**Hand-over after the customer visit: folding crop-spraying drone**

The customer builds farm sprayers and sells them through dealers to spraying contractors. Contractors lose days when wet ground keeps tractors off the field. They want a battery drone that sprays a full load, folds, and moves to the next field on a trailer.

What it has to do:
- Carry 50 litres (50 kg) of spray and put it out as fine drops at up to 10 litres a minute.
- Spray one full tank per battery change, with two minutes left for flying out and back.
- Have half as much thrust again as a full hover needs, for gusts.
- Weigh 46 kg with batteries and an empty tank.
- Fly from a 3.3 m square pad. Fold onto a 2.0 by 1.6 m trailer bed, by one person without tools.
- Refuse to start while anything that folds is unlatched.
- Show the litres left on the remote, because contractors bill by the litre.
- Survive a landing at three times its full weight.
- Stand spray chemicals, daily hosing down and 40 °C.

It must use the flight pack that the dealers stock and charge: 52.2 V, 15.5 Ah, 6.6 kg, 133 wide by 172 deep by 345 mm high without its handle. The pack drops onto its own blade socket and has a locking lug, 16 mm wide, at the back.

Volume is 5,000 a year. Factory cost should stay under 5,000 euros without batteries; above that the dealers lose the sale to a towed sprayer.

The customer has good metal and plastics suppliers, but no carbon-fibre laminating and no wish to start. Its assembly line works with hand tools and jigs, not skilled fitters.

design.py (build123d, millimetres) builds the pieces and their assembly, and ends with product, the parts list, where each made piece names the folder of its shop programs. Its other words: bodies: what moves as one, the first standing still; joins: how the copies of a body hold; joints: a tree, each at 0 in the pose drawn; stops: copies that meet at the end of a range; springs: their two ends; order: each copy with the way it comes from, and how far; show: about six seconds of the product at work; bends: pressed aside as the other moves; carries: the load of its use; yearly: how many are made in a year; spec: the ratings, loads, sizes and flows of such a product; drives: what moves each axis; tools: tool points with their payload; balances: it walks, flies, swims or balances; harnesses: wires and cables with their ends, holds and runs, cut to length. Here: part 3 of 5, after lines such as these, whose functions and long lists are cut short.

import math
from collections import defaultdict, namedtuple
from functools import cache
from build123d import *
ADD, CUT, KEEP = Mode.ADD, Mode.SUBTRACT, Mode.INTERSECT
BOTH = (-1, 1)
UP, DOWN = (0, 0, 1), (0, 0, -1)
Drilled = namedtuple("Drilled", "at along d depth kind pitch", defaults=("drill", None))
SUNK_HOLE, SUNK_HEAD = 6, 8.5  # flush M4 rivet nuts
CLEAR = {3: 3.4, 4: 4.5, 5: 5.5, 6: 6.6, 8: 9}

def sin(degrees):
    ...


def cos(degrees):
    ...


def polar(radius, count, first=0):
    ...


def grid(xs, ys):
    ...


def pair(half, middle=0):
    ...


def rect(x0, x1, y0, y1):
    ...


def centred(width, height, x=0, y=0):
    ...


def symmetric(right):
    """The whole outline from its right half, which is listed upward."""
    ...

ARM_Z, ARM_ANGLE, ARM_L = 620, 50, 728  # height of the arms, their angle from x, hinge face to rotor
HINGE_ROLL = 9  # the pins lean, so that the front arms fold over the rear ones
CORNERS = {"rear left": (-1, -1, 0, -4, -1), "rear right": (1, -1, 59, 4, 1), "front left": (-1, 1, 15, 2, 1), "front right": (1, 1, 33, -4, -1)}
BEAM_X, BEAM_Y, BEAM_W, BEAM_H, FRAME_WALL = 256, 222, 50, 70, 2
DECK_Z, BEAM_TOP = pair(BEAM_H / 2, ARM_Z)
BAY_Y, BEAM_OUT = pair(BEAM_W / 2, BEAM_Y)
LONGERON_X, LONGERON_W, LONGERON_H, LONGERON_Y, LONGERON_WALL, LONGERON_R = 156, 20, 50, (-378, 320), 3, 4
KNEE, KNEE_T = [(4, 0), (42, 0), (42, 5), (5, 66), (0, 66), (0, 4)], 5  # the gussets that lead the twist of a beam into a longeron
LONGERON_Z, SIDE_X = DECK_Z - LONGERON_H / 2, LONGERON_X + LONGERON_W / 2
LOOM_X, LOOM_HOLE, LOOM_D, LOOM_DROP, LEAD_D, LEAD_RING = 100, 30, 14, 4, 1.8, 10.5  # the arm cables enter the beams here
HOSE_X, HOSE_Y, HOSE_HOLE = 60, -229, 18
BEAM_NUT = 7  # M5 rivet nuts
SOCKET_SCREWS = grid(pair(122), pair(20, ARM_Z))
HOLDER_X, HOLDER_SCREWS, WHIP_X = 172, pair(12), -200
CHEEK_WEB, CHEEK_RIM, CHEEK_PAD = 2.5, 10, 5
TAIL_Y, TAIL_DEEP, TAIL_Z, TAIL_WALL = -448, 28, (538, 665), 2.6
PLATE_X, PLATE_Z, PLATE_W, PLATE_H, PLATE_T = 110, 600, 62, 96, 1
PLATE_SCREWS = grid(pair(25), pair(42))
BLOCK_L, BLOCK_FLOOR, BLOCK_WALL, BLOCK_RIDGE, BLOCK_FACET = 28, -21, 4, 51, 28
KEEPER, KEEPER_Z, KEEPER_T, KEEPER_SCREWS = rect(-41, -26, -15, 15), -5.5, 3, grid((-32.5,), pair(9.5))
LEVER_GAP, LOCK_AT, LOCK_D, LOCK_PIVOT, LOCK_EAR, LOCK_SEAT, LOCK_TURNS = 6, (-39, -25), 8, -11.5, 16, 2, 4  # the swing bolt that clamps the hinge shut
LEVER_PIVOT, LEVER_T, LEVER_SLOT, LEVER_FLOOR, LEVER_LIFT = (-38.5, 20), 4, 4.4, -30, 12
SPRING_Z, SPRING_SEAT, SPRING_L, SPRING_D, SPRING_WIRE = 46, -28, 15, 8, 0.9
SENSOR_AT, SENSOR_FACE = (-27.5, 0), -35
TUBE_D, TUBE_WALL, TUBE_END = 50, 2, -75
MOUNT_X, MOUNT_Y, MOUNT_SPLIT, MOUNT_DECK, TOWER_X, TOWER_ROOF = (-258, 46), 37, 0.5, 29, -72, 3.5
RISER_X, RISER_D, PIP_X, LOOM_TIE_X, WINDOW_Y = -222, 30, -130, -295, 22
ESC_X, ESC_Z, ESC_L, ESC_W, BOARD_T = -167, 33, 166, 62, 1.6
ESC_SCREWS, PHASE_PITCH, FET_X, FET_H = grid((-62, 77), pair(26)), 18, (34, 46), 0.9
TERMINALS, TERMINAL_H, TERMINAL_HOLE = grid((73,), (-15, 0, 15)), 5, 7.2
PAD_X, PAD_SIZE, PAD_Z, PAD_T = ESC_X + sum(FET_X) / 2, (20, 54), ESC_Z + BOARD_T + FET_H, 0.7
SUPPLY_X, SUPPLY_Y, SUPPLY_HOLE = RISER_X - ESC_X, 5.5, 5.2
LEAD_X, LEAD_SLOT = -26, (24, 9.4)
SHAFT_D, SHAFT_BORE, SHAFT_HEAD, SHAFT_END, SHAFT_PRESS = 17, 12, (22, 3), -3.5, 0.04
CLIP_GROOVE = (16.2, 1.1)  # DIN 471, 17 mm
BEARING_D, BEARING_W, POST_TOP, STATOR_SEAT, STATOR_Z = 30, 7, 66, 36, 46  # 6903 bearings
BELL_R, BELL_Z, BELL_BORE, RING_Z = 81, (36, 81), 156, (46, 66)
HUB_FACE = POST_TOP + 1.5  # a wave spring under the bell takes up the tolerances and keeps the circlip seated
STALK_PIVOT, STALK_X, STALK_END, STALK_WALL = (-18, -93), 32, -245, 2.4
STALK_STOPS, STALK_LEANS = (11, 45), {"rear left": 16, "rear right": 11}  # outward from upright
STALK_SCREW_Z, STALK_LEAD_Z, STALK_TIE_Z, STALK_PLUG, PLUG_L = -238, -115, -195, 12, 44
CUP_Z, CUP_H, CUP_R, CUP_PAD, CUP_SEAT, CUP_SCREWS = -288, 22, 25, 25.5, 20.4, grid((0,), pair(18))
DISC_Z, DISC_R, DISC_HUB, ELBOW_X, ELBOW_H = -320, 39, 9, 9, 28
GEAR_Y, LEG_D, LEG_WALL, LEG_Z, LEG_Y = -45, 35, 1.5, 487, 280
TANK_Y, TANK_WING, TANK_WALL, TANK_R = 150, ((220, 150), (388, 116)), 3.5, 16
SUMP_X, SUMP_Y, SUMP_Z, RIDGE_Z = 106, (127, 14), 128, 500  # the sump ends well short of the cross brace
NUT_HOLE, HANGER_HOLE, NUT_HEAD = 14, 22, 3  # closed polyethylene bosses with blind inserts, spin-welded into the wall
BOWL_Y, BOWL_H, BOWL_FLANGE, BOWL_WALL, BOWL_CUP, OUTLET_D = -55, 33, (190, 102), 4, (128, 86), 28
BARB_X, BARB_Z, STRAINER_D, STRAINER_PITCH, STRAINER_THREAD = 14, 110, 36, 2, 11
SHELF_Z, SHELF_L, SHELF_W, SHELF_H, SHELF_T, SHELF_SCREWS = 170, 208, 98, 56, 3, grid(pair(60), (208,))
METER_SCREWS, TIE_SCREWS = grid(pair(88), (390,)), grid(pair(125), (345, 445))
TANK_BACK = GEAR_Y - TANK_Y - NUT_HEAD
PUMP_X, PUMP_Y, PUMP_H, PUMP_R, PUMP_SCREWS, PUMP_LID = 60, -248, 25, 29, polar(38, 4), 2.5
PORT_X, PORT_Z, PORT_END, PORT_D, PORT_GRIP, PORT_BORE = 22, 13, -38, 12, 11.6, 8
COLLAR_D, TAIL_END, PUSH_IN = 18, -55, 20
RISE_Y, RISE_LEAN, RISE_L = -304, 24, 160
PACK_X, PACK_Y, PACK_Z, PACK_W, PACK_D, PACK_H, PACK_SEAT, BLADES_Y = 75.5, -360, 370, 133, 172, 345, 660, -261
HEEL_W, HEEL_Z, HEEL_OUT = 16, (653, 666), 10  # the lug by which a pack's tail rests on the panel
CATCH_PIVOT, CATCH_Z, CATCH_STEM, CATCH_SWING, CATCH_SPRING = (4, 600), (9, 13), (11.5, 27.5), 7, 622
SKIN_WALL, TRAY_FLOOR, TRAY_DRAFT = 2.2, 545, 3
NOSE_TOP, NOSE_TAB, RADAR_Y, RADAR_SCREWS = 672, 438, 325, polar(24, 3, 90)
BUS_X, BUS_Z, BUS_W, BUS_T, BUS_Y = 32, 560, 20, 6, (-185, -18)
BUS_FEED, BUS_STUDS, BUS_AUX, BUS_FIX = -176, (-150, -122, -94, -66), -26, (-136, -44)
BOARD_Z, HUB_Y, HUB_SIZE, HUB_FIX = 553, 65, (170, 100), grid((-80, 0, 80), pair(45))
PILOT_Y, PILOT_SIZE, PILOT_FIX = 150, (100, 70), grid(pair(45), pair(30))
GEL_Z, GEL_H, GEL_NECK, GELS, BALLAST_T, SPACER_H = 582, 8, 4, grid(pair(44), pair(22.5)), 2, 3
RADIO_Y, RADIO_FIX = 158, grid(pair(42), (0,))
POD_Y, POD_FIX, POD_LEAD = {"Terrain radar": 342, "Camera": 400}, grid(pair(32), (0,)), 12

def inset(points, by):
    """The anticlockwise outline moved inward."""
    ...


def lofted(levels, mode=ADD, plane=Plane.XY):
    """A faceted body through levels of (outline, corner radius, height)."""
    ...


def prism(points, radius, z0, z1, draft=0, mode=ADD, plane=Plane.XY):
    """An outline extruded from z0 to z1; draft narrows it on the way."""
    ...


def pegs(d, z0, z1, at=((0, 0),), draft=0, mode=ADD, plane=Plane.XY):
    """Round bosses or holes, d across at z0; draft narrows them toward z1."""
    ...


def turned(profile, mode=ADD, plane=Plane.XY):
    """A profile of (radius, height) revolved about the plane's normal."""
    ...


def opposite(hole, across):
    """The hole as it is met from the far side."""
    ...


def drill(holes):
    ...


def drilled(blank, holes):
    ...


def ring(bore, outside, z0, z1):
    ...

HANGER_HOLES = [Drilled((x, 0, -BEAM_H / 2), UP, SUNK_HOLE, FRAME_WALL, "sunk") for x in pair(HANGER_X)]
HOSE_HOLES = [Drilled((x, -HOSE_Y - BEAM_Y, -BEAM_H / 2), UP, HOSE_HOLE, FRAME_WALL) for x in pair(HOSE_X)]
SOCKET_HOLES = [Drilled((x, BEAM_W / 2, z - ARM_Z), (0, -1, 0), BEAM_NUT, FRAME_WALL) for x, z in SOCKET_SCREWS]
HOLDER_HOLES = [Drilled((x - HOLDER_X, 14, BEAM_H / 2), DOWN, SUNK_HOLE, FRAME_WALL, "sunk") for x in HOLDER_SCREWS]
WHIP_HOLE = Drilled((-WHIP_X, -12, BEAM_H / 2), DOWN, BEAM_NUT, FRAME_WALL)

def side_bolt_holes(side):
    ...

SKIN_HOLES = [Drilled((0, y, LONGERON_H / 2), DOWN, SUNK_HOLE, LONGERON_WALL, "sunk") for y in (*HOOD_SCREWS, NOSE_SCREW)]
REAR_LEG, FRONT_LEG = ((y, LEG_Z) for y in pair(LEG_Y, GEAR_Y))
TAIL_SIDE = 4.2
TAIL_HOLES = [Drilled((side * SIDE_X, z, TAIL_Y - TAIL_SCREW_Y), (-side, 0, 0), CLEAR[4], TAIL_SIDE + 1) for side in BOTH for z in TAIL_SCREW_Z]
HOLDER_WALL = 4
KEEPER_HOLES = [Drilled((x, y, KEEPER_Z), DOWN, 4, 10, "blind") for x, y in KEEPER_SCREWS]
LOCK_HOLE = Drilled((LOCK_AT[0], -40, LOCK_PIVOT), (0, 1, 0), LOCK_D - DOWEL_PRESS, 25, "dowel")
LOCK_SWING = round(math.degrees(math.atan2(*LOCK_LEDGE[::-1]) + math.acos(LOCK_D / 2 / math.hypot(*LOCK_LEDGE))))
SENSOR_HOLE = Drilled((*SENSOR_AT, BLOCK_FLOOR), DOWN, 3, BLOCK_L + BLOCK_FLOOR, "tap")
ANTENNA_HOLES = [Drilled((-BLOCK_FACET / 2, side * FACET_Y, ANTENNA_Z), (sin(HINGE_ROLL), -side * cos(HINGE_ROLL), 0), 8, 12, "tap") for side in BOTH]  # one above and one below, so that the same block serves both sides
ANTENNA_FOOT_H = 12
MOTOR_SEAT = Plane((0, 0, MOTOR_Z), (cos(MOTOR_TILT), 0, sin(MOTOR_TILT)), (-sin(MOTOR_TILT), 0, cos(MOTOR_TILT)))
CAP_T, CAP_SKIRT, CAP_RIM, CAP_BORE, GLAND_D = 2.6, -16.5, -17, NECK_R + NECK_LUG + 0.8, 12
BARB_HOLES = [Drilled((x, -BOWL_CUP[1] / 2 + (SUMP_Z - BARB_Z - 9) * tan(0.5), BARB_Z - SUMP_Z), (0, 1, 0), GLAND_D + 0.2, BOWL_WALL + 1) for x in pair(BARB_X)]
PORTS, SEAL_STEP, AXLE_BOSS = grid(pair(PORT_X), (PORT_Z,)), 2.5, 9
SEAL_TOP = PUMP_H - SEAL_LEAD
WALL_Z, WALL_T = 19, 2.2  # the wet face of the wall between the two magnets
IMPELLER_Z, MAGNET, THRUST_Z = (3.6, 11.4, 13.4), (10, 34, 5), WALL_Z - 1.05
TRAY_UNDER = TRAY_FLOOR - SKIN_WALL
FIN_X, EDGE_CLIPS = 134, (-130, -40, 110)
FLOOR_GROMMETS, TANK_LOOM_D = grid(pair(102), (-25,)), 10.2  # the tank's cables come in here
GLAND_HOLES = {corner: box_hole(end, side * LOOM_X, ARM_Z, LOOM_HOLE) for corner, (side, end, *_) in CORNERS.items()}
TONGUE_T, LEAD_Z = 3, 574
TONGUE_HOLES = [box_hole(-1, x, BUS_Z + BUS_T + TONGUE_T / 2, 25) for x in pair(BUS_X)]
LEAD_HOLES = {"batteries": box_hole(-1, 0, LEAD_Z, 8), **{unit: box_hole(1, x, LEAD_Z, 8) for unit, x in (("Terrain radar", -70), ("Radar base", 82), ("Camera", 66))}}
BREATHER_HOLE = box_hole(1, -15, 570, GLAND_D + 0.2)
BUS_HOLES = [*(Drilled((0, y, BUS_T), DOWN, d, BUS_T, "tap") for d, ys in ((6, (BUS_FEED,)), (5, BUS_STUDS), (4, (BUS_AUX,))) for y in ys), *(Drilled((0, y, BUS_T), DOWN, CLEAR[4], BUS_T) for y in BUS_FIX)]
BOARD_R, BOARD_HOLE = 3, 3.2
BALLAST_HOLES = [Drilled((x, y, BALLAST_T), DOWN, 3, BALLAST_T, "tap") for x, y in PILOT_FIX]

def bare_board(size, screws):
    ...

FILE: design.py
def make_speed_controller():
    lands = [(SUPPLY_HOLE, grid((SUPPLY_X,), pair(SUPPLY_Y))), (TERMINAL_HOLE, TERMINALS)]
    return drilled(bare_board((ESC_L, ESC_W), ESC_SCREWS), [Drilled((x, y, 0), UP, d, BOARD_T) for d, middles in lands for x, y in middles])


def make_distribution_board():
    return bare_board(HUB_SIZE, HUB_FIX)


def make_flight_controller():
    return bare_board(PILOT_SIZE, PILOT_FIX)


# ---------------------------------------------------------------- bought units
def make_stator():
    """36 wound teeth on a spoked carrier, with the sleeved phase leads"""
    with BuildPart() as stator:
        turned([(STATOR_SEAT / 2, STATOR_Z), (52, STATOR_Z), (56, STATOR_Z), (57, 41), (68, 41), (69, STATOR_Z), (72.5, STATOR_Z), (72.5, POST_TOP), (69, POST_TOP), (68, 71), (57, 71), (56, POST_TOP), (50, POST_TOP), (50, 50), (22, 50), (22, 62), (STATOR_SEAT / 2, 62)])
        pegs(16, 40, 60, polar(40, 6, 30), mode=CUT)
        with PolarLocations(72, 36):
            Box(4, 2.5, 200, mode=CUT)
        prism(centred(7.6, 22.4, LEAD_X), 3.7, -TOWER_ROOF + 3, STATOR_Z)
    return stator.part


def make_magnet_ring():
    with BuildPart() as magnets:
        turned(rect(73.1, BELL_BORE / 2 - 0.03, *RING_Z))
        with PolarLocations(73, 42):
            Box(5, 1.5, 200, mode=CUT)
    return magnets.part


BUMPER = (32, 32, 42)
PACK_HEAD = PACK_SEAT - PACK_Z


def make_battery():
    with BuildPart() as pack:
        prism(centred(PACK_W, PACK_D), 8, 0, PACK_H)
        chamfer(pack.edges().group_by(Axis.Z)[0] + pack.edges().group_by(Axis.Z)[-1], 3)
        prism(rect(-33, 33, 0, -BEAM_OUT - PACK_Y - 2), 3, PACK_HEAD, PACK_H - 10)  # the plug hangs over the socket
        prism(centred(50.2, 10.2, 0, BLADES_Y - PACK_Y), 0, PACK_HEAD, PACK_HEAD + 22, mode=CUT)
        for x, y in grid(pair(PACK_W / 2), pair(PACK_D / 2)):
            for z0, z1 in ((0, BUMPER[2]), (PACK_H - BUMPER[2], PACK_H)):
                prism(centred(2 * BUMPER[0], 2 * BUMPER[1], x, y), 0, z0, z1, mode=CUT)
        prism(centred(112, 96), 8, PACK_H - 30, PACK_H, mode=CUT)  # room for gloved fingers
        prism(centred(HEEL_W, 2 * HEEL_OUT, 0, -PACK_D / 2), 1, *(z - PACK_Z for z in (HEEL_Z[0] + 0.1, HEEL_Z[1])))
        with BuildSketch(Plane.XZ.offset(PACK_D / 2)):  # cooling slots
            with Locations(*grid(pair(42), range(56, 285, 12))):
                Rectangle(15, 5.5)
            with Locations(*grid((-15, 0, 15), range(26, 285, 20))):
                Rectangle(6, 15)
        extrude(amount=-10, mode=CUT)
        for side in BOTH:
            with BuildSketch(Plane.YZ.offset(side * PACK_W / 2)):
                with Locations(*grid((-45, 0, 45), (170,))):
                    RectangleRounded(30, 220, 5)
            extrude(amount=-side * 1.5, mode=CUT)
    return pack.part


def make_battery_bumper():
    """Fits each of the eight corners; its outer corner points to +x, +y, +z."""
    with BuildPart() as bumper:
        Box(BUMPER[0] + 0.5, BUMPER[1] + 0.5, BUMPER[2] + 2, align=Align.MIN)
        chamfer([edge for edge in bumper.edges() if min(edge.center()) > 1], 5)
        for plane, reach in ((Plane.YZ, BUMPER[0]), (Plane.XZ, -BUMPER[1])):
            pegs(9, reach * 0.94, reach * 1.1, [(13, 20)], mode=CUT, plane=plane)
    return bumper.part


def make_battery_handle():
    with BuildPart() as handle:
        prism(symmetric([(80, 0), (70, 13)]), 2, *pair(21), plane=Plane.YZ)
        prism(centred(92, 10), 3, *pair(22), mode=CUT, plane=Plane.YZ)
    return handle.part


def make_battery_button():
    with BuildPart() as button:
        prism(centred(52, 18), 4, 0, 2)  # with the charge gauge
        pegs(12, 1.5, 2, [(16, 0)], mode=CUT)
    return button.part


SOCKET_T, SOCKET_GRIP = 26.2, 22  # the packs lean on its face


def make_battery_socket():
    top = BUS_Z + BUS_T
    with BuildPart() as socket:
        prism(rect(-135, 135, -BEAM_OUT - SOCKET_T, -BEAM_OUT), 3, DECK_Z + 3, PACK_SEAT)
        prism(rect(-46, 46, -BEAM_OUT - 18, -BEAM_OUT - 1), 2, top - 2, DECK_Z + 3)
        for side in BOTH:
            prism(centred(50, 10, side * PACK_X, BLADES_Y), 0, PACK_SEAT, PACK_SEAT + 16)
            prism(centred(50, 10, side * PACK_X, BLADES_Y), 0, PACK_SEAT + 16, PACK_SEAT + 20, 30)
            for hand in BOTH:  # flared horns centre the plug before the blade enters it
                horn = [(side * PACK_X + hand * x, PACK_SEAT + z) for x, z in ((33.3, 0), (44, 0), (41, 44), (39, 44), (33.3, 24))]
                prism(horn[::hand], 0, BEAM_OUT + 2, BEAM_OUT + SOCKET_T - 3, plane=Plane.XZ)
            prism(rect(*pair(BUS_W / 2, side * BUS_X), -BEAM_OUT - 2, BUS_FEED + 10), 0, top, top + TONGUE_T)
        pegs(CLEAR[6], top, top + TONGUE_T, grid(pair(BUS_X), (BUS_FEED,)), mode=CUT)
        pegs(CLEAR[5], BEAM_OUT, BEAM_OUT + SOCKET_T, SOCKET_SCREWS, mode=CUT, plane=Plane.XZ)
        for start, stop in ((0, 1), (SOCKET_GRIP, SOCKET_T)):
            pegs(11, BEAM_OUT + start, BEAM_OUT + stop, SOCKET_SCREWS, mode=CUT, plane=Plane.XZ)
    return socket.part


ATOMIZER_MOUTH = STALK_END + 30
ATOMIZER_THREADS = [*(Drilled((x, y, CUP_Z), UP, 3, 9) for x, y in CUP_SCREWS), *(Drilled((0, side * 22.3, STALK_SCREW_Z), (0, -side, 0), 3, 7) for side in BOTH)]


def make_atomizer_motor():
    with BuildPart() as motor:
        turned([(4.05, CUP_Z), (25, CUP_Z), (25, CUP_Z + 6), (26, CUP_Z + 7), (26, STALK_END - 5), (25, STALK_END), (22.3, STALK_END), (22.3, STALK_END + 13), (21.3, STALK_END + 14), (0, STALK_END + 14), (0, CUP_Z + 30), (4.05, CUP_Z + 30)])
        prism(centred(20, 20), 3, STALK_END + 14, ATOMIZER_MOUTH)  # sealed Deutsch DT header, 4 poles, as rain gets into the stalk
        drill(ATOMIZER_THREADS)
    return motor.part


def make_atomizer_shaft():
    with BuildPart() as shaft:
        turned([(0, DISC_Z - 7), (2.5, DISC_Z - 7), (2.5, DISC_Z + 0.5), (3, DISC_Z + 0.5), (3, DISC_Z + DISC_HUB), (4, DISC_Z + DISC_HUB), (4, CUP_Z + 30), (0, CUP_Z + 30)])
        prism(rect(2.5, 5, -4, 4), 0, DISC_Z + 0.5, DISC_Z + DISC_HUB, mode=CUT)
    return shaft.part


def make_atomizer_socket():
    with BuildPart() as socket:
        turned([(0, -6), (STALK_PLUG / 2, -6), (STALK_PLUG / 2, 0), (7.5, 0), (7.5, 3), (STALK_PLUG / 2, 3), (STALK_PLUG / 2, 12), (0, 12)])
    return socket.part


def make_atomizer_plug():
    with BuildPart() as plug:
        turned([(0, 12), (STALK_PLUG / 2, 12), (STALK_PLUG / 2, 4), (7.5, 4), (7.5, 15), (6, 16), (6, 21), (7, 22), (7, 34), (4.5, PLUG_L), (0, PLUG_L)])
    return plug.part


PUMP_MOTOR_Z = (PUMP_H + PUMP_LID, 126)
PUMP_FLANGE = 4


def make_pump_motor():
    low, top = PUMP_MOTOR_Z
    with BuildPart() as motor:
        pegs(86, low, low + PUMP_FLANGE)
        pegs(56, low, low + 22)
        prism(centred(60, 62), 9, low + 18, top - 22)
        lofted([(centred(66, 68), 9, top - 24), (centred(66, 68), 9, top - 8), (centred(54, 56), 9, top)])
        pegs(8.1, low, low + 40, mode=CUT)
        pegs(MAGNET[1] + 3, low, low + 1.5, mode=CUT)
        pegs(CLEAR[4], low, low + PUMP_FLANGE, PUMP_SCREWS, mode=CUT)
    return motor.part


DRIVE_MAGNET_Z = WALL_Z + WALL_T + 0.7


def make_pump_rotor():
    top = DRIVE_MAGNET_Z + MAGNET[2]
    with BuildPart() as rotor:
        turned([(0, DRIVE_MAGNET_Z), (4.97, DRIVE_MAGNET_Z), (4.97, top), (MAGNET[1] / 2, top), (MAGNET[1] / 2, top + 1), (4, top + 1), (4, PUMP_MOTOR_Z[0] + 40), (0, PUMP_MOTOR_Z[0] + 40)])
    return rotor.part


ELBOW_SEAT = PUMP_Y + PORT_END - RISE_Y


def make_pump_elbow():
    """A swivel elbow: its push-in socket points to +z, its thread to +y."""
    with BuildPart() as elbow:
        pegs(19, -9.5, 8 + PUSH_IN)
        pegs(21, 3 + PUSH_IN, 6 + PUSH_IN)
        pegs(PORT_D, 0, -ELBOW_SEAT - 7, plane=Plane.XZ)
        prism(polar(17 / 2 / cos(30), 6), 0, 6 - ELBOW_SEAT, -ELBOW_SEAT, plane=Plane.XZ)
        pegs(PORT_BORE, -4.5, 8, mode=CUT)
        pegs(PORT_D, 8, 8 + PUSH_IN, mode=CUT)
        pegs(PORT_BORE - 0.5, 0, -ELBOW_SEAT - 7, mode=CUT, plane=Plane.XZ)
    return elbow.part


RISES = [Plane((side * (PUMP_X + PORT_X), RISE_Y, SHELF_Z + PORT_Z), (cos(RISE_LEAN), 0, side * sin(RISE_LEAN)), (-side * sin(RISE_LEAN), 0, cos(RISE_LEAN))) for side in BOTH]
METER_Z, METER_EAR = (338, 410), 4


def make_flow_meter():
    """Two channels, each from a socket under the batteries to a valve's port on top."""
    low, top = METER_Z
    with BuildPart() as meter:
        prism(rect(-78, 78, -256, TANK_BACK), 6, low, top)
        prism(rect(-24, 24, RISE_Y - 11, -250), 6, low, low + 26)
        prism(centred(196, 22, 0, METER_SCREWS[0][1]), 5, -TANK_BACK, METER_EAR - TANK_BACK, plane=Plane.XZ)
        pegs(CLEAR[6], -TANK_BACK, METER_EAR - TANK_BACK, METER_SCREWS, mode=CUT, plane=Plane.XZ)
        for rise in RISES:
            pegs(18, RISE_L - PUSH_IN, RISE_L + 16, plane=rise)
            pegs(21, RISE_L - PUSH_IN, RISE_L - PUSH_IN + 6, plane=rise)
        for side, rise in zip(BOTH, RISES):
            knee = rise.from_local_coords((0, 0, RISE_L + 22))
            pegs(PORT_D, RISE_L - PUSH_IN, RISE_L, mode=CUT, plane=rise)
            pegs(PORT_BORE, RISE_L, RISE_L + 22, mode=CUT, plane=rise)
            prism(rect(*pair(5, knee.X), RISE_Y - 5, HOSE_Y + 5), 0, *pair(5, knee.Z), mode=CUT)
            prism(rect(*sorted((knee.X, side * (HOSE_X + 5))), *pair(5, HOSE_Y)), 0, *pair(5, knee.Z), mode=CUT)
            pegs(PORT_BORE, knee.Z, top, [(side * HOSE_X, HOSE_Y)], mode=CUT)
            pegs(12, top - 10, top, [(side * HOSE_X, HOSE_Y)], mode=CUT)
    return meter.part


VALVE_H = 62


def make_valve():
    with BuildPart() as valve:
        turned([(4, -8), (6, -8), (6, 0), (13, 0), (13, 8), (17, 8), (17, 44), (9, 46), (9, VALVE_H), (4, VALVE_H)])
    return valve.part


SUCTION_SPAN = math.hypot(PUMP_X - PORT_X - BARB_X, SHELF_Z + PORT_Z - BARB_Z)
SUCTION_END = GEAR_Y + BOWL_Y + BARB_HOLES[0].at[1] - 6 - PUMP_Y - TAIL_END


def make_suction_hose():
    """A formed U: it starts on the pump's port, at the origin, and ends on the bowl's barb."""
    with BuildPart() as hose:
        with BuildLine() as path:
            Line((0, 12), (0, -1))
            ThreePointArc((0, -1), (SUCTION_SPAN / 2, -1 - SUCTION_SPAN / 2), (SUCTION_SPAN, -1))
            Line((SUCTION_SPAN, -1), (SUCTION_SPAN, SUCTION_END))
        with BuildSketch(Plane.XZ.offset(-12)):
            Circle(PORT_D / 2 + 3)
            Circle(PORT_GRIP / 2, mode=CUT)
        sweep(path=path.line)
    return hose.part


def make_hose_barb(thread, tail):
    with BuildPart() as barb:
        pegs(PORT_D, -thread, tail)
        prism(polar(17 / 2 / cos(30), 6), 0, 0, 4.5)
        pegs(PORT_BORE, -thread, tail, mode=CUT)
    return barb.part


def make_feed_elbow():
    """Its thread points to -z, its hose tail to +x."""
    with BuildPart() as elbow:
        pegs(10, -13, 0)
        prism(centred(13, 13), 2, 0, ELBOW_X + 6.5)
        pegs(12, 0, ELBOW_H, [(0, ELBOW_X)], plane=Plane.YZ)
        pegs(7, -13, ELBOW_X + 4, mode=CUT)
        pegs(6.5, 0, ELBOW_H, [(0, ELBOW_X)], mode=CUT, plane=Plane.YZ)
    return elbow.part


def make_outlet_valve():  # its spring shuts the poppet as the strainer is unscrewed; drawn open
    bore = OUTLET_D / 2 - 2
    with BuildPart() as valve:
        turned([(bore, -NUT_HEAD), (20, -NUT_HEAD), (20, 0), (OUTLET_D / 2, 0), (OUTLET_D / 2, 20), (4, 24), (0, 24), (0, 2), (2, 2), (2, 15), (bore, 17)])
        for turn in (0, 90):
            prism(centred(2 * OUTLET_D, 14), 0, TANK_WALL, 15, mode=CUT, plane=Plane.XY.rotated((0, 0, turn)))
        pegs(4, 2, 16)
    return valve.part


def make_strainer():  # the pleated mesh is drawn as slots
    """A cap that unscrews by hand, with the basket that holds the dirt and a post that lifts the valve's poppet."""
    rim = BOWL_H - NUT_HEAD
    with BuildPart() as strainer:
        turned([(0, -8), (24, -8), (25, 0), (STRAINER_D / 2, 0), (STRAINER_D / 2, STRAINER_THREAD), (16.5, STRAINER_THREAD), (16.5, rim), (15, rim), (15, -4), (2, -4), (2, BOWL_H + 2), (0, BOWL_H + 2)])
        pegs(6, -8, 0, polar(26, 12), mode=CUT)
        with Locations((0, 0, (STRAINER_THREAD + rim) / 2)), PolarLocations(16, 8):
            Box(6, 9, rim - STRAINER_THREAD - 3, mode=CUT)
    return strainer.part


CELL_H, CELL_D = DECK_Z - LONGERON_H - RIDGE_Z - NUT_HEAD, 24


def make_load_cell():
    with BuildPart() as cell:
        turned([(0, -14), (5, -14), (5, 0), (10, 0), (10, 6), (CELL_D / 2, 7), (CELL_D / 2, 24), (10, 25), (10, CELL_H), (4, CELL_H), (4, CELL_H - 14), (0, CELL_H - 14)])
    return cell.part


def make_vent():
    with BuildPart() as vent:
        turned([(2, -11), (GLAND_D / 2, -11), (GLAND_D / 2, 0), (10, 0), (10, 3), (8, 4.5), (0, 4.5), (0, 2.5), (2, 2.5)])
        pegs(1.5, *pair(10), [(0, 1.5)], mode=CUT, plane=Plane.XZ)
    return vent.part


def make_cap_valve():  # lets air in as fast as the pumps draw, and out when the tank warms
    with BuildPart() as valve:
        turned([(4, -11), (GLAND_D / 2, -11), (GLAND_D / 2, 0), (10, 0), (10, 3), (8, 4.5), (0, 4.5), (0, 3), (4, 3)])
        for plane in (Plane.XZ, Plane.YZ):
            pegs(2, *pair(10), [(0, 1.5)], mode=CUT, plane=plane)
    return valve.part


def make_back_nut(d, flats):
    with BuildPart() as nut:
        prism(polar(flats / 2 / cos(30), 6), 0, 0, -7)
        pegs(d, 0, -7, mode=CUT)
    return nut.part


def make_rtk_antenna():
    with BuildPart() as antenna:
        turned([(0, -23), (4, -23), (4, 0), (11.5, 0), (11, 85), (9.5, 87), (0, 87)])
    return antenna.part


def make_link_antenna():
    with BuildPart() as antenna:
        turned([(0, -9), (2.5, -9), (2.5, 0), (6, 0), (6, 8), (4, 12), (3.2, 54), (0, 55)])
    return antenna.part


def make_latch_sensor():  # it sees the hook's tip only when that lies fully under the keeper
    face = SENSOR_FACE - SENSOR_AT[0]
    with BuildPart() as sensor:
        prism(rect(face, 4, -4.5, 4.5), 1, 0, 6)
        prism(rect(face, -3.5, -4.5, 4.5), 1, 0, KEEPER_Z - BLOCK_FLOOR - 1)
        pegs(CLEAR[3], 0, 6, mode=CUT)
    return sensor.part


LOCK_L, KNOB_H = 50, 26


def make_swing_bolt():  # DIN 444 LB, M8, threaded up to the eye
    with BuildPart() as bolt:
        turned([(0, 0), (LOCK_D / 2, 0), (LOCK_D / 2, LOCK_L - 0.8), (LOCK_D / 2 - 0.8, LOCK_L), (0, LOCK_L)])
        pegs(18, *pair(4.5), plane=Plane.XZ)
        pegs(LOCK_D + 0.04, *pair(4.5), mode=CUT, plane=Plane.XZ)
    return bolt.part


def make_lock_knob():  # draws the socket tight on the block
    with BuildPart() as knob:
        turned([(LOCK_D / 2, 0), (7.5, 0), (7.5, 12), (15, 16), (15, KNOB_H - 2), (13, KNOB_H), (LOCK_D / 2, KNOB_H)])
        pegs(7, 12, KNOB_H, polar(16, 7), mode=CUT)
    return knob.part


def make_cord_eye():
    with BuildPart() as eye:
        turned([(0, -4), (2.5, -4), (2.5, 0), (4.5, 0), (4.5, 2), (3, 5), (0, 5)])
        with Locations(Pos(0, 0, 12) * Rot(0, 90, 0)):
            Torus(9, 1.8)
    return eye.part


RADAR_THREADS = [Drilled((x, y, 0), UP, 4, 8) for x, y in RADAR_SCREWS]
POD_THREADS = [Drilled((x, y, 0), DOWN, 4, 8) for x, y in POD_FIX]
POD_STUB = 8

def make_radar_base():
    with BuildPart() as base:
        turned([(0, -POD_STUB), (POD_LEAD / 2, -POD_STUB), (POD_LEAD / 2, 0), (37, 0), (37, 20), (35, 20), (35, 26), (4.05, 26), (4.05, 10), (0, 10)])
        drill(RADAR_THREADS)
    return base.part


def make_radar_antenna():
    with BuildPart() as antenna:
        pegs(8, 10, 34)
        prism(centred(58, 10), 2, 30, 104)
    return antenna.part


def make_radome():
    with BuildPart() as dome:
        turned([(35.12, 20), (37, 20), (35.5, 110), (31, 115), (0, 115), (0, 113), (30, 113), (33.6, 109)])
    return dome.part


def make_terrain_radar():
    with BuildPart() as radar:
        prism(centred(90, 64), 10, 0, -20, 8)
        pegs(POD_LEAD, 0, POD_STUB)
        drill(POD_THREADS)
    return radar.part


def make_camera():  # a pilot lens, a stereo pair and two lamps
    with BuildPart() as camera:
        prism(centred(150, 48), 8, 0, -34)
        for d, xs, reach in ((24, (0,), 32), (12, pair(28), 27), (22, pair(54), 28)):
            pegs(d, -20, -reach, grid(xs, (-17,)), plane=Plane.XZ)
            pegs(d - 4, 1.5 - reach, -reach, grid(xs, (-17,)), mode=CUT, plane=Plane.XZ)
        pegs(POD_LEAD, 0, POD_STUB)
        drill(POD_THREADS)
    return camera.part


def make_radio_module():
    with BuildPart() as module:
        prism(centred(70, 44), 3, 0, 16)
        prism(centred(94, 12), 4, 0, BOARD_T)
        pegs(BOARD_HOLE, 0, BOARD_T, RADIO_FIX, mode=CUT)
    return module.part


def make_transport_cord(pitch, turns):
    """It ties a pair of folded arms together, and flies wound on the left one."""
    with BuildPart() as cord:
        with BuildLine() as path:
            Helix(pitch, pitch * turns, TUBE_D / 2 + 2.9)
        with BuildSketch(Plane(path.line @ 0, z_dir=path.line % 0)):
            Circle(3)
        sweep(path=path.line, is_frenet=True)
    return cord.part


def make_thermal_pad():  # drawn squeezed from 1
    with BuildPart() as pad:
        prism(centred(*PAD_SIZE), 1, 0, PAD_T)
    return pad.part


def make_phase_terminal():
    spigot = TERMINAL_HOLE / 2 - 0.05
    with BuildPart() as terminal:
        turned([(2.5, -BOARD_T - 1), (spigot, -BOARD_T - 1), (spigot, 0), (5.5, 0), (5.5, TERMINAL_H), (2.5, TERMINAL_H)])
    return terminal.part


def make_riser_sleeve():  # lines the hole in deck and tube, and seals under the board
    with BuildPart() as sleeve:
        turned([(13, -9), (RISER_D / 2, -9), (RISER_D / 2, 0), (18, 0), (18, ESC_Z - MOUNT_DECK), (13, ESC_Z - MOUNT_DECK)])
    return sleeve.part


FUSE_Y, FUSE_H = 19, 14


def make_fuse_holder():  # bolts straight on the busbar
    with BuildPart() as holder:
        prism(rect(-5, 5, -5, 12), 1, 0, LUG_T)
        prism(centred(24, 18, 0, FUSE_Y), 2, -4, FUSE_H)
        pegs(CLEAR[4], 0, LUG_T, mode=CUT)
    return holder.part


def make_gel_pad():
    """Its two heads button through the tray's post and the plate."""
    neck, low, high = GEL_NECK / 2, -SKIN_WALL, GEL_H + BALLAST_T
    with BuildPart() as pad:
        turned([(0, low - 2), (neck - 0.5, low - 2), (neck + 0.8, low), (neck, low), (neck, 0), (5, 0), (5, GEL_H), (neck, GEL_H), (neck, high), (neck + 0.8, high), (neck - 0.5, high + 2), (0, high + 2)])
    return pad.part


# ---------------------------------------------------------------- standard parts
HEADS = {"ISO4762": {3: (5.5, 3, 2.5), 4: (7, 4, 3), 5: (8.5, 5, 4), 6: (10, 6, 5), 8: (13, 8, 6)}, "ISO7380": {3: (5.7, 1.65, 2), 4: (7.6, 2.2, 2.5), 5: (9.5, 2.75, 3), 6: (10.5, 3.3, 4)},
         "TAPPING": {2.9: (5.5, 2.4, 2), 4.2: (8, 3.4, 3)}}  # across, high, key
LOCK_NUTS = {4: (7, 3.2, 5), 5: (8, 4.7, 6.2), 6: (10, 5.2, 7), 8: (13, 6.8, 9.2)}  # across flats, hexagon, overall


def make_screw(standard, d, length):
    across, high, key = HEADS[standard][d]
    crown = [(across / 2, 0.9 * high), (0.45 * across, high)] if standard == "ISO4762" else [(across / 2, 0.2 * high), (0.42 * across, 0.65 * high), (0.27 * across, high)]
    point = (0.1 * d, 0.8 * d) if standard == "TAPPING" else (0.39 * d, 0.11 * d)
    with BuildPart() as screw:
        turned([(0, -length), (point[0], -length), (d / 2, point[1] - length), (d / 2, 0), (across / 2, 0), *crown, (0, high)])
        prism(polar(key / 2 / cos(30), 6), 0, 0.45 * high, high, mode=CUT)
    return screw.part


def make_lock_nut(d):
    flats, hexagon, high = LOCK_NUTS[d]
    with BuildPart() as nut:
        prism(polar(flats / 2 / cos(30), 6), 0, 0, hexagon)
        pegs(0.94 * flats, hexagon, high, draft=18)
        pegs(d, 0, high, mode=CUT)
    return nut.part


SHOULDERS = {8: (6, 11, 13, 5.5, 4), 10: (8, 13, 16, 7, 5)}  # ISO 7379: thread, its length, head, its height, key


def make_shoulder_screw(d, length):
    thread, long, across, high, key = SHOULDERS[d]
    with BuildPart() as screw:
        turned([(0, -long), (thread / 2, -long), (thread / 2, 0), (d / 2 - 0.01, 0), (d / 2 - 0.01, length), (across / 2, length), (across / 2, length + high - 0.6), (across / 2 - 0.6, length + high), (0, length + high)])
        prism(polar(key / 2 / cos(30), 6), 0, length + high / 2, length + high, mode=CUT)
    return screw.part


def make_flanged_bush(bore, flange, length):  # drawn as pressed in; free it is 0.06 larger
    with BuildPart() as bush:
        turned([(bore / 2 + 0.02, 1 - length), (bore / 2 + 0.7, 1 - length), (bore / 2 + 1, 1.8 - length), (bore / 2 + 1, 0), (flange / 2, 0), (flange / 2, 1), (bore / 2 + 0.02, 1)])
    return bush.part


def make_grommet(hole, bore, flange):
    with BuildPart() as grommet:
        turned([(bore / 2, -4.6), (hole / 2 - 0.4, -4.6), (hole / 2 + 1, -2.5), (hole / 2 + 1, -2), (hole / 2, -2), (hole / 2, 0), (flange / 2, 0), (flange / 2, 2.6), (bore / 2, 2.6)])
    return grommet.part


def wall_plug(hole, beyond=0):
    """A rubber bung, larger than its hole, pushed in from inside the box."""
    radius, grip = 1.07 * hole.d / 2, hole.depth + 0.2 + beyond
    turned([(0, -grip - 2.6), (radius - 0.4, -grip - 2.6), (radius + 0.8, -grip - 0.5), (radius + 0.8, -grip), (radius, -grip), (radius, 0), (radius + 2, 0), (radius + 2, 2.4), (0, 2.4)])


GLAND_WAYS = polar(LEAD_RING, 8, 45)[:3]


def make_loom_gland():  # through the box's wall and the beam's
    with BuildPart() as gland:
        wall_plug(GLAND_HOLES["front left"], BAY_Y + FRAME_WALL - GLAND_HOLES["front left"].at[1])
        pegs(LOOM_D, -20, 3, [(0, -LOOM_DROP)], mode=CUT)
        pegs(LEAD_D + 0.1, -20, 3, GLAND_WAYS, mode=CUT)
    return gland.part


def make_tongue_seal():
    with BuildPart() as seal:
        wall_plug(TONGUE_HOLES[0])
        prism(inset(centred(BUS_W, TONGUE_T), 0.3), 0, -10, 3, mode=CUT)
    return seal.part


def make_lead_seal():
    with BuildPart() as seal:
        wall_plug(LEAD_HOLES["batteries"])
        pegs(4, -10, 3, mode=CUT)
    return seal.part


TIE_X, TIE_H, TIE_FOOT = 13, 5, 2


def tie_bridge():
    """The bundle lies along y on the bridge, and the tie passes under it."""
    prism(centred(7, 10, TIE_X), 1, 0, TIE_H)
    prism(centred(8, 5.4, TIE_X), 0, TIE_FOOT, TIE_H - 1.2, mode=CUT)


def make_tie_mount():
    with BuildPart() as mount:
        prism(rect(-7, TIE_X + 6, -7, 7), 3, 0, TIE_FOOT)
        pegs(CLEAR[6], 0, TIE_FOOT, mode=CUT)
        tie_bridge()
    return mount.part


def make_edge_clip():
    with BuildPart() as clip:
        prism(rect(-2, TIE_X + 6, -7, 7), 0, 0, TIE_FOOT)
        prism(rect(-2, 10, -7, 7), 0, -SKIN_WALL - 1.5, 0)
        prism(rect(-0.2, 10, -7, 7), 0, 0.05 - SKIN_WALL, 0, mode=CUT)
        tie_bridge()
    return clip.part


def make_weld_boss(d, hole, flange):
    with BuildPart() as boss:
        turned([(0, -15), (hole / 2 - 1, -15), (hole / 2, -5), (hole / 2, 0), (flange / 2, 0), (flange / 2 - 1, NUT_HEAD), (d / 2, NUT_HEAD), (d / 2, -12), (0, -12)])
    return boss.part


def make_beam_nut():  # the rivet nuts are drawn without the bulge that setting raises
    with BuildPart() as nut:
        turned([(2.5, -8), (BEAM_NUT / 2, -8), (BEAM_NUT / 2, 0), (5, 0), (5, 1), (2.5, 1)])
    return nut.part


def make_flush_nut():
    with BuildPart() as nut:
        turned([(2, -9), (SUNK_HOLE / 2, -9), (SUNK_HOLE / 2, (SUNK_HOLE - SUNK_HEAD) / 2), (SUNK_HEAD / 2, 0), (2, 0)])
    return nut.part


def make_circlip():
    with BuildPart() as clip:
        turned(rect(CLIP_GROOVE[0] / 2, 10.4, -1, 0))
        prism(rect(0, 12, -1, 1), 0, -1, 0, mode=CUT)
    return clip.part


def make_wave_spring():  # the room that its waves fill
    return ring(SHAFT_D + 0.3, 21, POST_TOP, HUB_FACE)


def make_o_ring(bore, cord):
    with BuildPart() as seal:
        Torus((bore + cord) / 2, cord / 2)
    return seal.part


def make_dowel(d, length):
    with BuildPart() as dowel:
        pegs(d, 0, length)
        chamfer(dowel.edges().filter_by(GeomType.CIRCLE), 0.4)
    return dowel.part


def make_tube_plug():
    with BuildPart() as plug:
        prism(centred(LONGERON_W, LONGERON_H - 0.4), LONGERON_R, 0, 3)
        prism(centred(LONGERON_W - 2 * LONGERON_WALL, LONGERON_H - 2 * LONGERON_WALL), 1.5, -9, 0)
    return plug.part


# ---------------------------------------------------------------- the assembly line
places, bodies = defaultdict(list), defaultdict(list)
order, joins, joints, stops, springs, drives, bends = [], [], [], [], [], [], []
FLIP = Rot(180, 0, 0)


def frame(origin, x_dir=None, z_dir=UP):
    return Plane(origin=origin, x_dir=x_dir, z_dir=z_dir).location


def point(place, *at):
    return [round(v, 3) for v in (place * Pos(*at)).position]


def way(place, *along):
    return [round(v, 6) for v in ((place * Pos(*along)).position - place.position).normalized()]


def move(place, along, length):
    return [length * v for v in way(place, *along)]


def over(hole, by=0):
    """The place on a hole's axis, this far before its mouth, with z pointing out."""
    return frame(Vector(hole.at) - Vector(hole.along) * by, z_dir=-Vector(hole.along))


class Bench:
    """The main line, or a bench beside it on which a group is built."""

    def __init__(self, body, steps=None):
        self.body, self.steps = body, [] if steps is None else steps

    def put(self, piece, place, comes=UP, travel=40, body=None, join=(), **words):
        places[piece].append(place)
        copy = f"{piece}-{len(places[piece])}"
        bodies[body or self.body].append(copy)
        self.steps.append({"put": [copy], **(words or ({"from": way(place, *comes), "travel": travel} if self.steps else {}))})
        joins.extend([copy, other, join[0]] for other in join[1:])
        return copy

    def screws(self, piece, place, holes, grip, body=None, sunk=0):
        return [self.put(piece, place * over(hole, grip), travel=float(piece.rpartition("x")[2]) + 2 + sunk, body=body) for hole in holes]

    def bolts(self, piece, nut, place, holes, sunk=0, nut_way=()):
        for hole in holes:
            self.screws(piece, place, [hole], 0, sunk=sunk)
            self.put(nut, place * over(hole, -hole.depth) * FLIP, path=[move(place, hole.along, 10), *nut_way])

    def take(self, name, bench, comes=UP, travel=40, **words):
        order.append({"group": name, "steps": bench.steps})
        self.steps.append({"put": ["@" + name], **(words or {"from": list(comes), "travel": travel})})


def downward(places_on_face, z, depth=0):
    return [Drilled((x, y, z), DOWN, 0, depth) for x, y in places_on_face]


def hinge(name, on, place, at, axis, **words):
    joints.append({"name": name, "type": "hinge", "on": on, "moves": name, "at": point(place, *at), "axis": way(place, *axis), **words})


HOME = Location()
SIDES = {"left": -1, "right": 1}
line = Bench("frame", order)
MITRES = {corner: Vector(side * BEAM_X, end * BEAM_Y, ARM_Z) for corner, (side, end, *_) in CORNERS.items()}
ARMS, HINGES, ROTORS, STALKS, STOWED = {}, {}, {}, {}, {}
for corner, (side, end, azimuth, _, sense) in CORNERS.items():
    outward, to_pin, roll = Vector(side * cos(ARM_ANGLE), end * sin(ARM_ANGLE)), Vector(side * sin(ARM_ANGLE), -end * cos(ARM_ANGLE)), end * HINGE_ROLL
    HINGES[corner] = frame(MITRES[corner] + outward * BLOCK_L, to_pin * cos(roll) + Vector(UP) * sin(roll), outward)
    ARMS[corner] = frame(MITRES[corner] + outward * (BLOCK_L + ARM_L), outward)
    ahead = azimuth - ARMS[corner].orientation.Z
    ROTORS[corner] = ARMS[corner] * MOTOR_SEAT.location * Rot(0, 0, ahead)
    STOWED[corner] = {f"{corner} rotor": round(sense * (90 - ahead) % 360), f"{corner} blade 1": 90 * end, f"{corner} blade 2": -90 * end, f"{corner} knob": 360 * LOCK_TURNS, f"{corner} lock": LOCK_SWING, f"{corner} latch": LEVER_LIFT}
    if end < 0:
        STALKS[corner] = ARMS[corner] * Pos(STALK_PIVOT[0], 0, STALK_PIVOT[1]) * Rot(0, -STALK_LEANS[corner], 0)
REAR_BEAM, FRONT_BEAM = Pos(0, -BEAM_Y, ARM_Z) * Rot(0, 0, 180), Pos(0, BEAM_Y, ARM_Z)
LONGERONS = [Pos(x, 0, LONGERON_Z) for x in pair(LONGERON_X)]
GEAR = Pos(0, GEAR_Y, 0)
PUMPS = {name: Pos(side * PUMP_X, PUMP_Y, SHELF_Z) for name, side in SIDES.items()}
LUG_T = 1  # the ring terminals under the busbar screws


def build_frame():
    beams = [line.put("Rear beam", REAR_BEAM)]
    longerons = [line.put(piece, place, DOWN, join=("weld", *beams)) for piece, place in zip(("Left longeron", "Right longeron"), LONGERONS)]  # TIG
    beams.append(line.put("Front beam", FRONT_BEAM, join=("weld", *longerons)))
    for (x, member), (y, beam) in grid(list(zip(pair(LONGERON_X), longerons)), list(zip(pair(BEAM_Y), beams))):
        for end in BOTH:
            line.put("Frame gusset", frame((x - end * KNEE_T / 2, y + end * BEAM_W / 2, DECK_Z), (0, end, 0), (end, 0, 0)), (1, 1, 0), join=("weld", beam, member))
    blocks = [line.put("Rear hinge block" if end < 0 else "Front hinge block", HINGES[corner], join=("weld", beams[end > 0])) for corner, (_, end, *_) in CORNERS.items()]
    for (corner, place), block in zip(HINGES.items(), blocks):
        line.put("Swing bolt", place * Pos(*LOCK_AT, LOCK_PIVOT), travel=30, body=f"{corner} lock")
        line.put("Lock pin", place * over(LOCK_HOLE, -LOCK_HOLE.depth), travel=90, join=("press", block))
        line.put("Latch sensor", place * Pos(*SENSOR_HOLE.at))
        line.screws("Button screw M3x12", place, [SENSOR_HOLE], 6)
        line.put("Latch keeper", place * Pos(0, 0, KEEPER_Z))
        line.screws("Button screw M4x12", place, KEEPER_HOLES, KEEPER_T)
    for hole in (*SOCKET_HOLES, WHIP_HOLE):
        line.put("Beam nut", REAR_BEAM * over(hole), travel=12, join=("crimp", beams[0]))
    for hole in HOSE_HOLES:
        line.put("Hose grommet", REAR_BEAM * over(hole), travel=10, join=("snap", beams[0]))
    for side, place, member in zip(BOTH, LONGERONS, longerons):
        for end in LONGERON_Y:
            line.put("Tube plug", place * frame((0, end, 0), (1, 0, 0), (0, end, 0)), travel=15, join=("press", member))  # its ribs are drawn squeezed flat
        line.put("Left cheek" if side < 0 else "Right cheek", frame((side * SIDE_X, 0, 0), (0, 1, 0), (1, 0, 0)), (0, -1, 0), 170)
        line.put("Leg bracket", frame((side * SIDE_X, (1 - side) * FRONT_LEG[0], 0), (0, side, 0), (side, 0, 0)))
        line.bolts("Button screw M6x16", "Lock nut M6", place, [opposite(hole, hole.depth)._replace(depth=LONGERON_WALL + CHEEK_PAD) for hole in side_bolt_holes(side)], LONGERON_W)
    for place, member, holes in zip((REAR_BEAM, FRONT_BEAM, *LONGERONS), beams + longerons, (HANGER_HOLES + HOLDER_HOLES, HANGER_HOLES, SKIN_HOLES, SKIN_HOLES)):
        for hole in holes:
            line.put("Flush nut", place * over(hole), travel=12, join=("crimp", member))
    line.put("Blade holder", frame((HOLDER_X, -BEAM_Y, BEAM_TOP), (1, 0, 0), (0, -1, 0)), (0, 1, 0))
    line.screws("Button screw M4x12", REAR_BEAM, HOLDER_HOLES, HOLDER_WALL)
    line.put("Link antenna", REAR_BEAM * over(WHIP_HOLE, 1))
    for corner in STALKS:
        top = max((HINGES[corner] * frame(hole.at, UP, -Vector(hole.along)) * Rot(0, 0, 90) for hole in ANTENNA_HOLES), key=lambda place: place.position.Z)
        line.put("Antenna foot", top)
        line.put("RTK antenna", top * Pos(0, 0, ANTENNA_FOOT_H))


def build_tail(place):
    bench = Bench("frame")
    panel = bench.put("Tail panel", place)
    for name, side in SIDES.items():
        body, middle = f"{name} catch", place * Pos(side * PACK_X, 0, 0)
        seat, pivot = middle * frame((CATCH_STEM[1], CATCH_SPRING, sum(CATCH_Z) / 2), z_dir=(1, 0, 0)), middle * Pos(*CATCH_PIVOT, CATCH_Z[0] - 0.2) * FLIP
        sprung = Bench("frame")
        catch = sprung.put("Battery catch", middle, body=body)
        spring = sprung.put("Latch spring", seat, travel=12)
        bench.take(f"{body} unit", sprung, way(place, *DOWN), 40)
        bench.put("Catch washer", pivot)
        bench.put("Tapping screw 4.2x16", pivot * Pos(0, 0, 1), travel=18)
        hinge(body, "frame", pivot, (0, 0, -2), UP, range=[0, CATCH_SWING])
        stops.extend({"joint": body, "at": at, "between": [catch, panel]} for at in (0, CATCH_SWING))
        springs.append({"copy": spring, "from": ["frame", point(seat, 0, 0, SPRING_L)], "to": [body, point(seat, 0, 0, 0)]})
    return bench


def inside_box(hole):
    """The place on the inner mouth of a hole in the box: y is up, z points into the box."""
    return frame(opposite(hole, hole.depth).at, Vector(UP).cross(Vector(hole.along)), hole.along)


GLAND_USE = {"rear left": 3, "rear right": 2, "front left": 1, "front right": 1}  # thin leads in each gland


def gland_way(corner, k):
    """The kth thin way of a gland, counted from its outer side."""
    side, end, *_ = CORNERS[corner]
    return inside_box(GLAND_HOLES[corner]) * Pos(*GLAND_WAYS[::side * end][k], 0)


def build_pilot(tray):
    place, bench = Pos(0, PILOT_Y, GEL_Z + GEL_H), Bench("frame")
    pads = [line.put("Gel pad", place * Pos(x, y, -GEL_H), join=("snap", tray)) for x, y in GELS]
    bench.put("Pilot plate", place, join=("snap", *pads))
    for hole in BALLAST_HOLES:
        bench.put("Board spacer", place * over(hole), travel=10)
    bench.put("Flight controller", place * Pos(0, 0, BALLAST_T + SPACER_H))
    bench.screws("Button screw M3x8", place, BALLAST_HOLES, SPACER_H + BOARD_T)
    line.take("pilot unit", bench, UP, 70)


def build_bay():
    tray = line.put("Tray", HOME, DOWN, 140)
    for place in (REAR_BEAM, FRONT_BEAM):
        line.screws("Button screw M4x12", place, HANGER_HOLES, SKIN_WALL)
    for x, y in FLOOR_GROMMETS:
        line.put("Floor grommet", Pos(x, y, TRAY_FLOOR - 0.1), travel=10, join=("snap", tray))
    for piece, holes in (("Tongue seal", TONGUE_HOLES), ("Lead seal", LEAD_HOLES.values())):
        for hole in holes:
            line.put(piece, inside_box(hole), travel=10, join=("snap", tray))
    for corner, hole in GLAND_HOLES.items():
        gland = line.put("Loom gland", inside_box(hole), travel=18, join=("press", tray))
        for k in range(GLAND_USE[corner], len(GLAND_WAYS)):
            line.put("Blanking pin", gland_way(corner, k) * Pos(0, 0, -10), travel=16, join=("press", gland))
    line.put("Vent", over(BREATHER_HOLE, 0.1), path=[[0, 90, 0], [0, 0, 40]])  # the box breathes, for the barometer
    line.put("Back nut", inside_box(BREATHER_HOLE) * FLIP, DOWN, 12)
    for side, y in grid(BOTH, EDGE_CLIPS):
        rim = Rot(0, 0, 90 - 90 * side) * Pos(FIN_X - SKIN_WALL, side * y, DECK_Z)
        line.put("Edge clip", rim * Rot(0, 90, 0) * FLIP, (-1, 0, 0), 25, join=("clamp", tray))
    for pod, y in POD_Y.items():
        line.put(pod, Pos(0, y, TRAY_UNDER), DOWN)
        line.screws("Button screw M4x8", Pos(0, y, TRAY_UNDER), POD_THREADS, SKIN_WALL)
    bars = [Pos(x, 0, BUS_Z) for x in pair(BUS_X)]  # minus on the left, plus on the right
    for bar in bars:
        line.put("Busbar", bar)
        line.screws("Tapping screw 4.2x16", bar, downward(grid((0,), BUS_FIX), 0), BUS_T)
    line.put("Battery socket", HOME, (0, -1, 0), 80)
    line.screws("Button screw M5x30", REAR_BEAM, SOCKET_HOLES, SOCKET_GRIP)
    for bar in bars:
        line.screws("Cap screw M6x10", bar, BUS_HOLES[:1], TONGUE_T)
    for piece, y, fix in (("Distribution board", HUB_Y, HUB_FIX), ("Radio module", RADIO_Y, RADIO_FIX)):
        line.put(piece, Pos(0, y, BOARD_Z))
        line.screws("Tapping screw 2.9x9.5", Pos(0, y, BOARD_Z), downward(fix, 0), BOARD_T)
    line.put("Fuse holder", bars[1] * Pos(*BUS_HOLES[5].at))
    line.screws("Button screw M4x6", bars[1], BUS_HOLES[5:6], LUG_T)
    build_pilot(tray)
    tail = frame((0, TAIL_Y, 0), (1, 0, 0), (0, -1, 0))
    line.take("tail unit", build_tail(tail), (0, -1, 0), 60)
    line.bolts("Button screw M4x12", "Lock nut M4", tail, [Drilled(over(hole, CHEEK_WEB).position, hole.along, 0, CHEEK_WEB + TAIL_SIDE + 0.25) for hole in TAIL_HOLES], nut_way=[[0, 55, 0], [0, 0, 150]])
    for x in pair(PLATE_X):
        plate = tail * Pos(x, PLATE_Z, TAIL_DEEP)
        line.put("Rating plate", plate)
        line.screws("Tapping screw 2.9x6.5", plate, downward(PLATE_SCREWS, 0), PLATE_T)


def build_pump(name, bench):
    place, body, pump = PUMPS[name], f"{name} pump", Bench("frame")
    housing = pump.put("Pump housing", place)
    pump.put("Pump axle", place * Pos(0, 0, 0.9), join=("press", housing))
    impeller = pump.put("Impeller", place, body=body)
    pump.put("Coupling magnet", place * Pos(0, 0, IMPELLER_Z[2]), body=body, join=("glue", impeller))
    pump.put("Thrust washer", place * Pos(0, 0, THRUST_Z + 0.05))  # takes the pull of the magnets
    pump.put("Pump seal", place * Pos(0, 0, SEAL_TOP - SEAL_STEP / 2))
    pump.put("Pump wall", place)
    motor = Bench("frame")
    by = [motor.put("Pump motor", place), motor.put("Pump rotor", place, body=body)]
    motor.steps[:] = [{"put": by}]
    motor.put("Coupling magnet", place * Pos(0, 0, DRIVE_MAGNET_Z), DOWN, body=body, join=("glue", by[1]))
    pump.take(f"{name} pump motor", motor, UP, 30)
    bench.take(f"{name} pump unit", pump, (0, -1, 0), 110)
    flange = PUMP_MOTOR_Z[0] + PUMP_FLANGE
    bench.bolts("Cap screw M4x40", "Lock nut M4", place, downward(PUMP_SCREWS, flange, flange + SHELF_T))
    hinge(body, "frame", place, (0, 0, PORT_Z), (0, 0, -SIDES[name]))  # the long way round, from the inner port to the outer
    drives.append({"joint": body, "by": by, "rated": 0.19, "peak": 0.24, "speed": 36000})
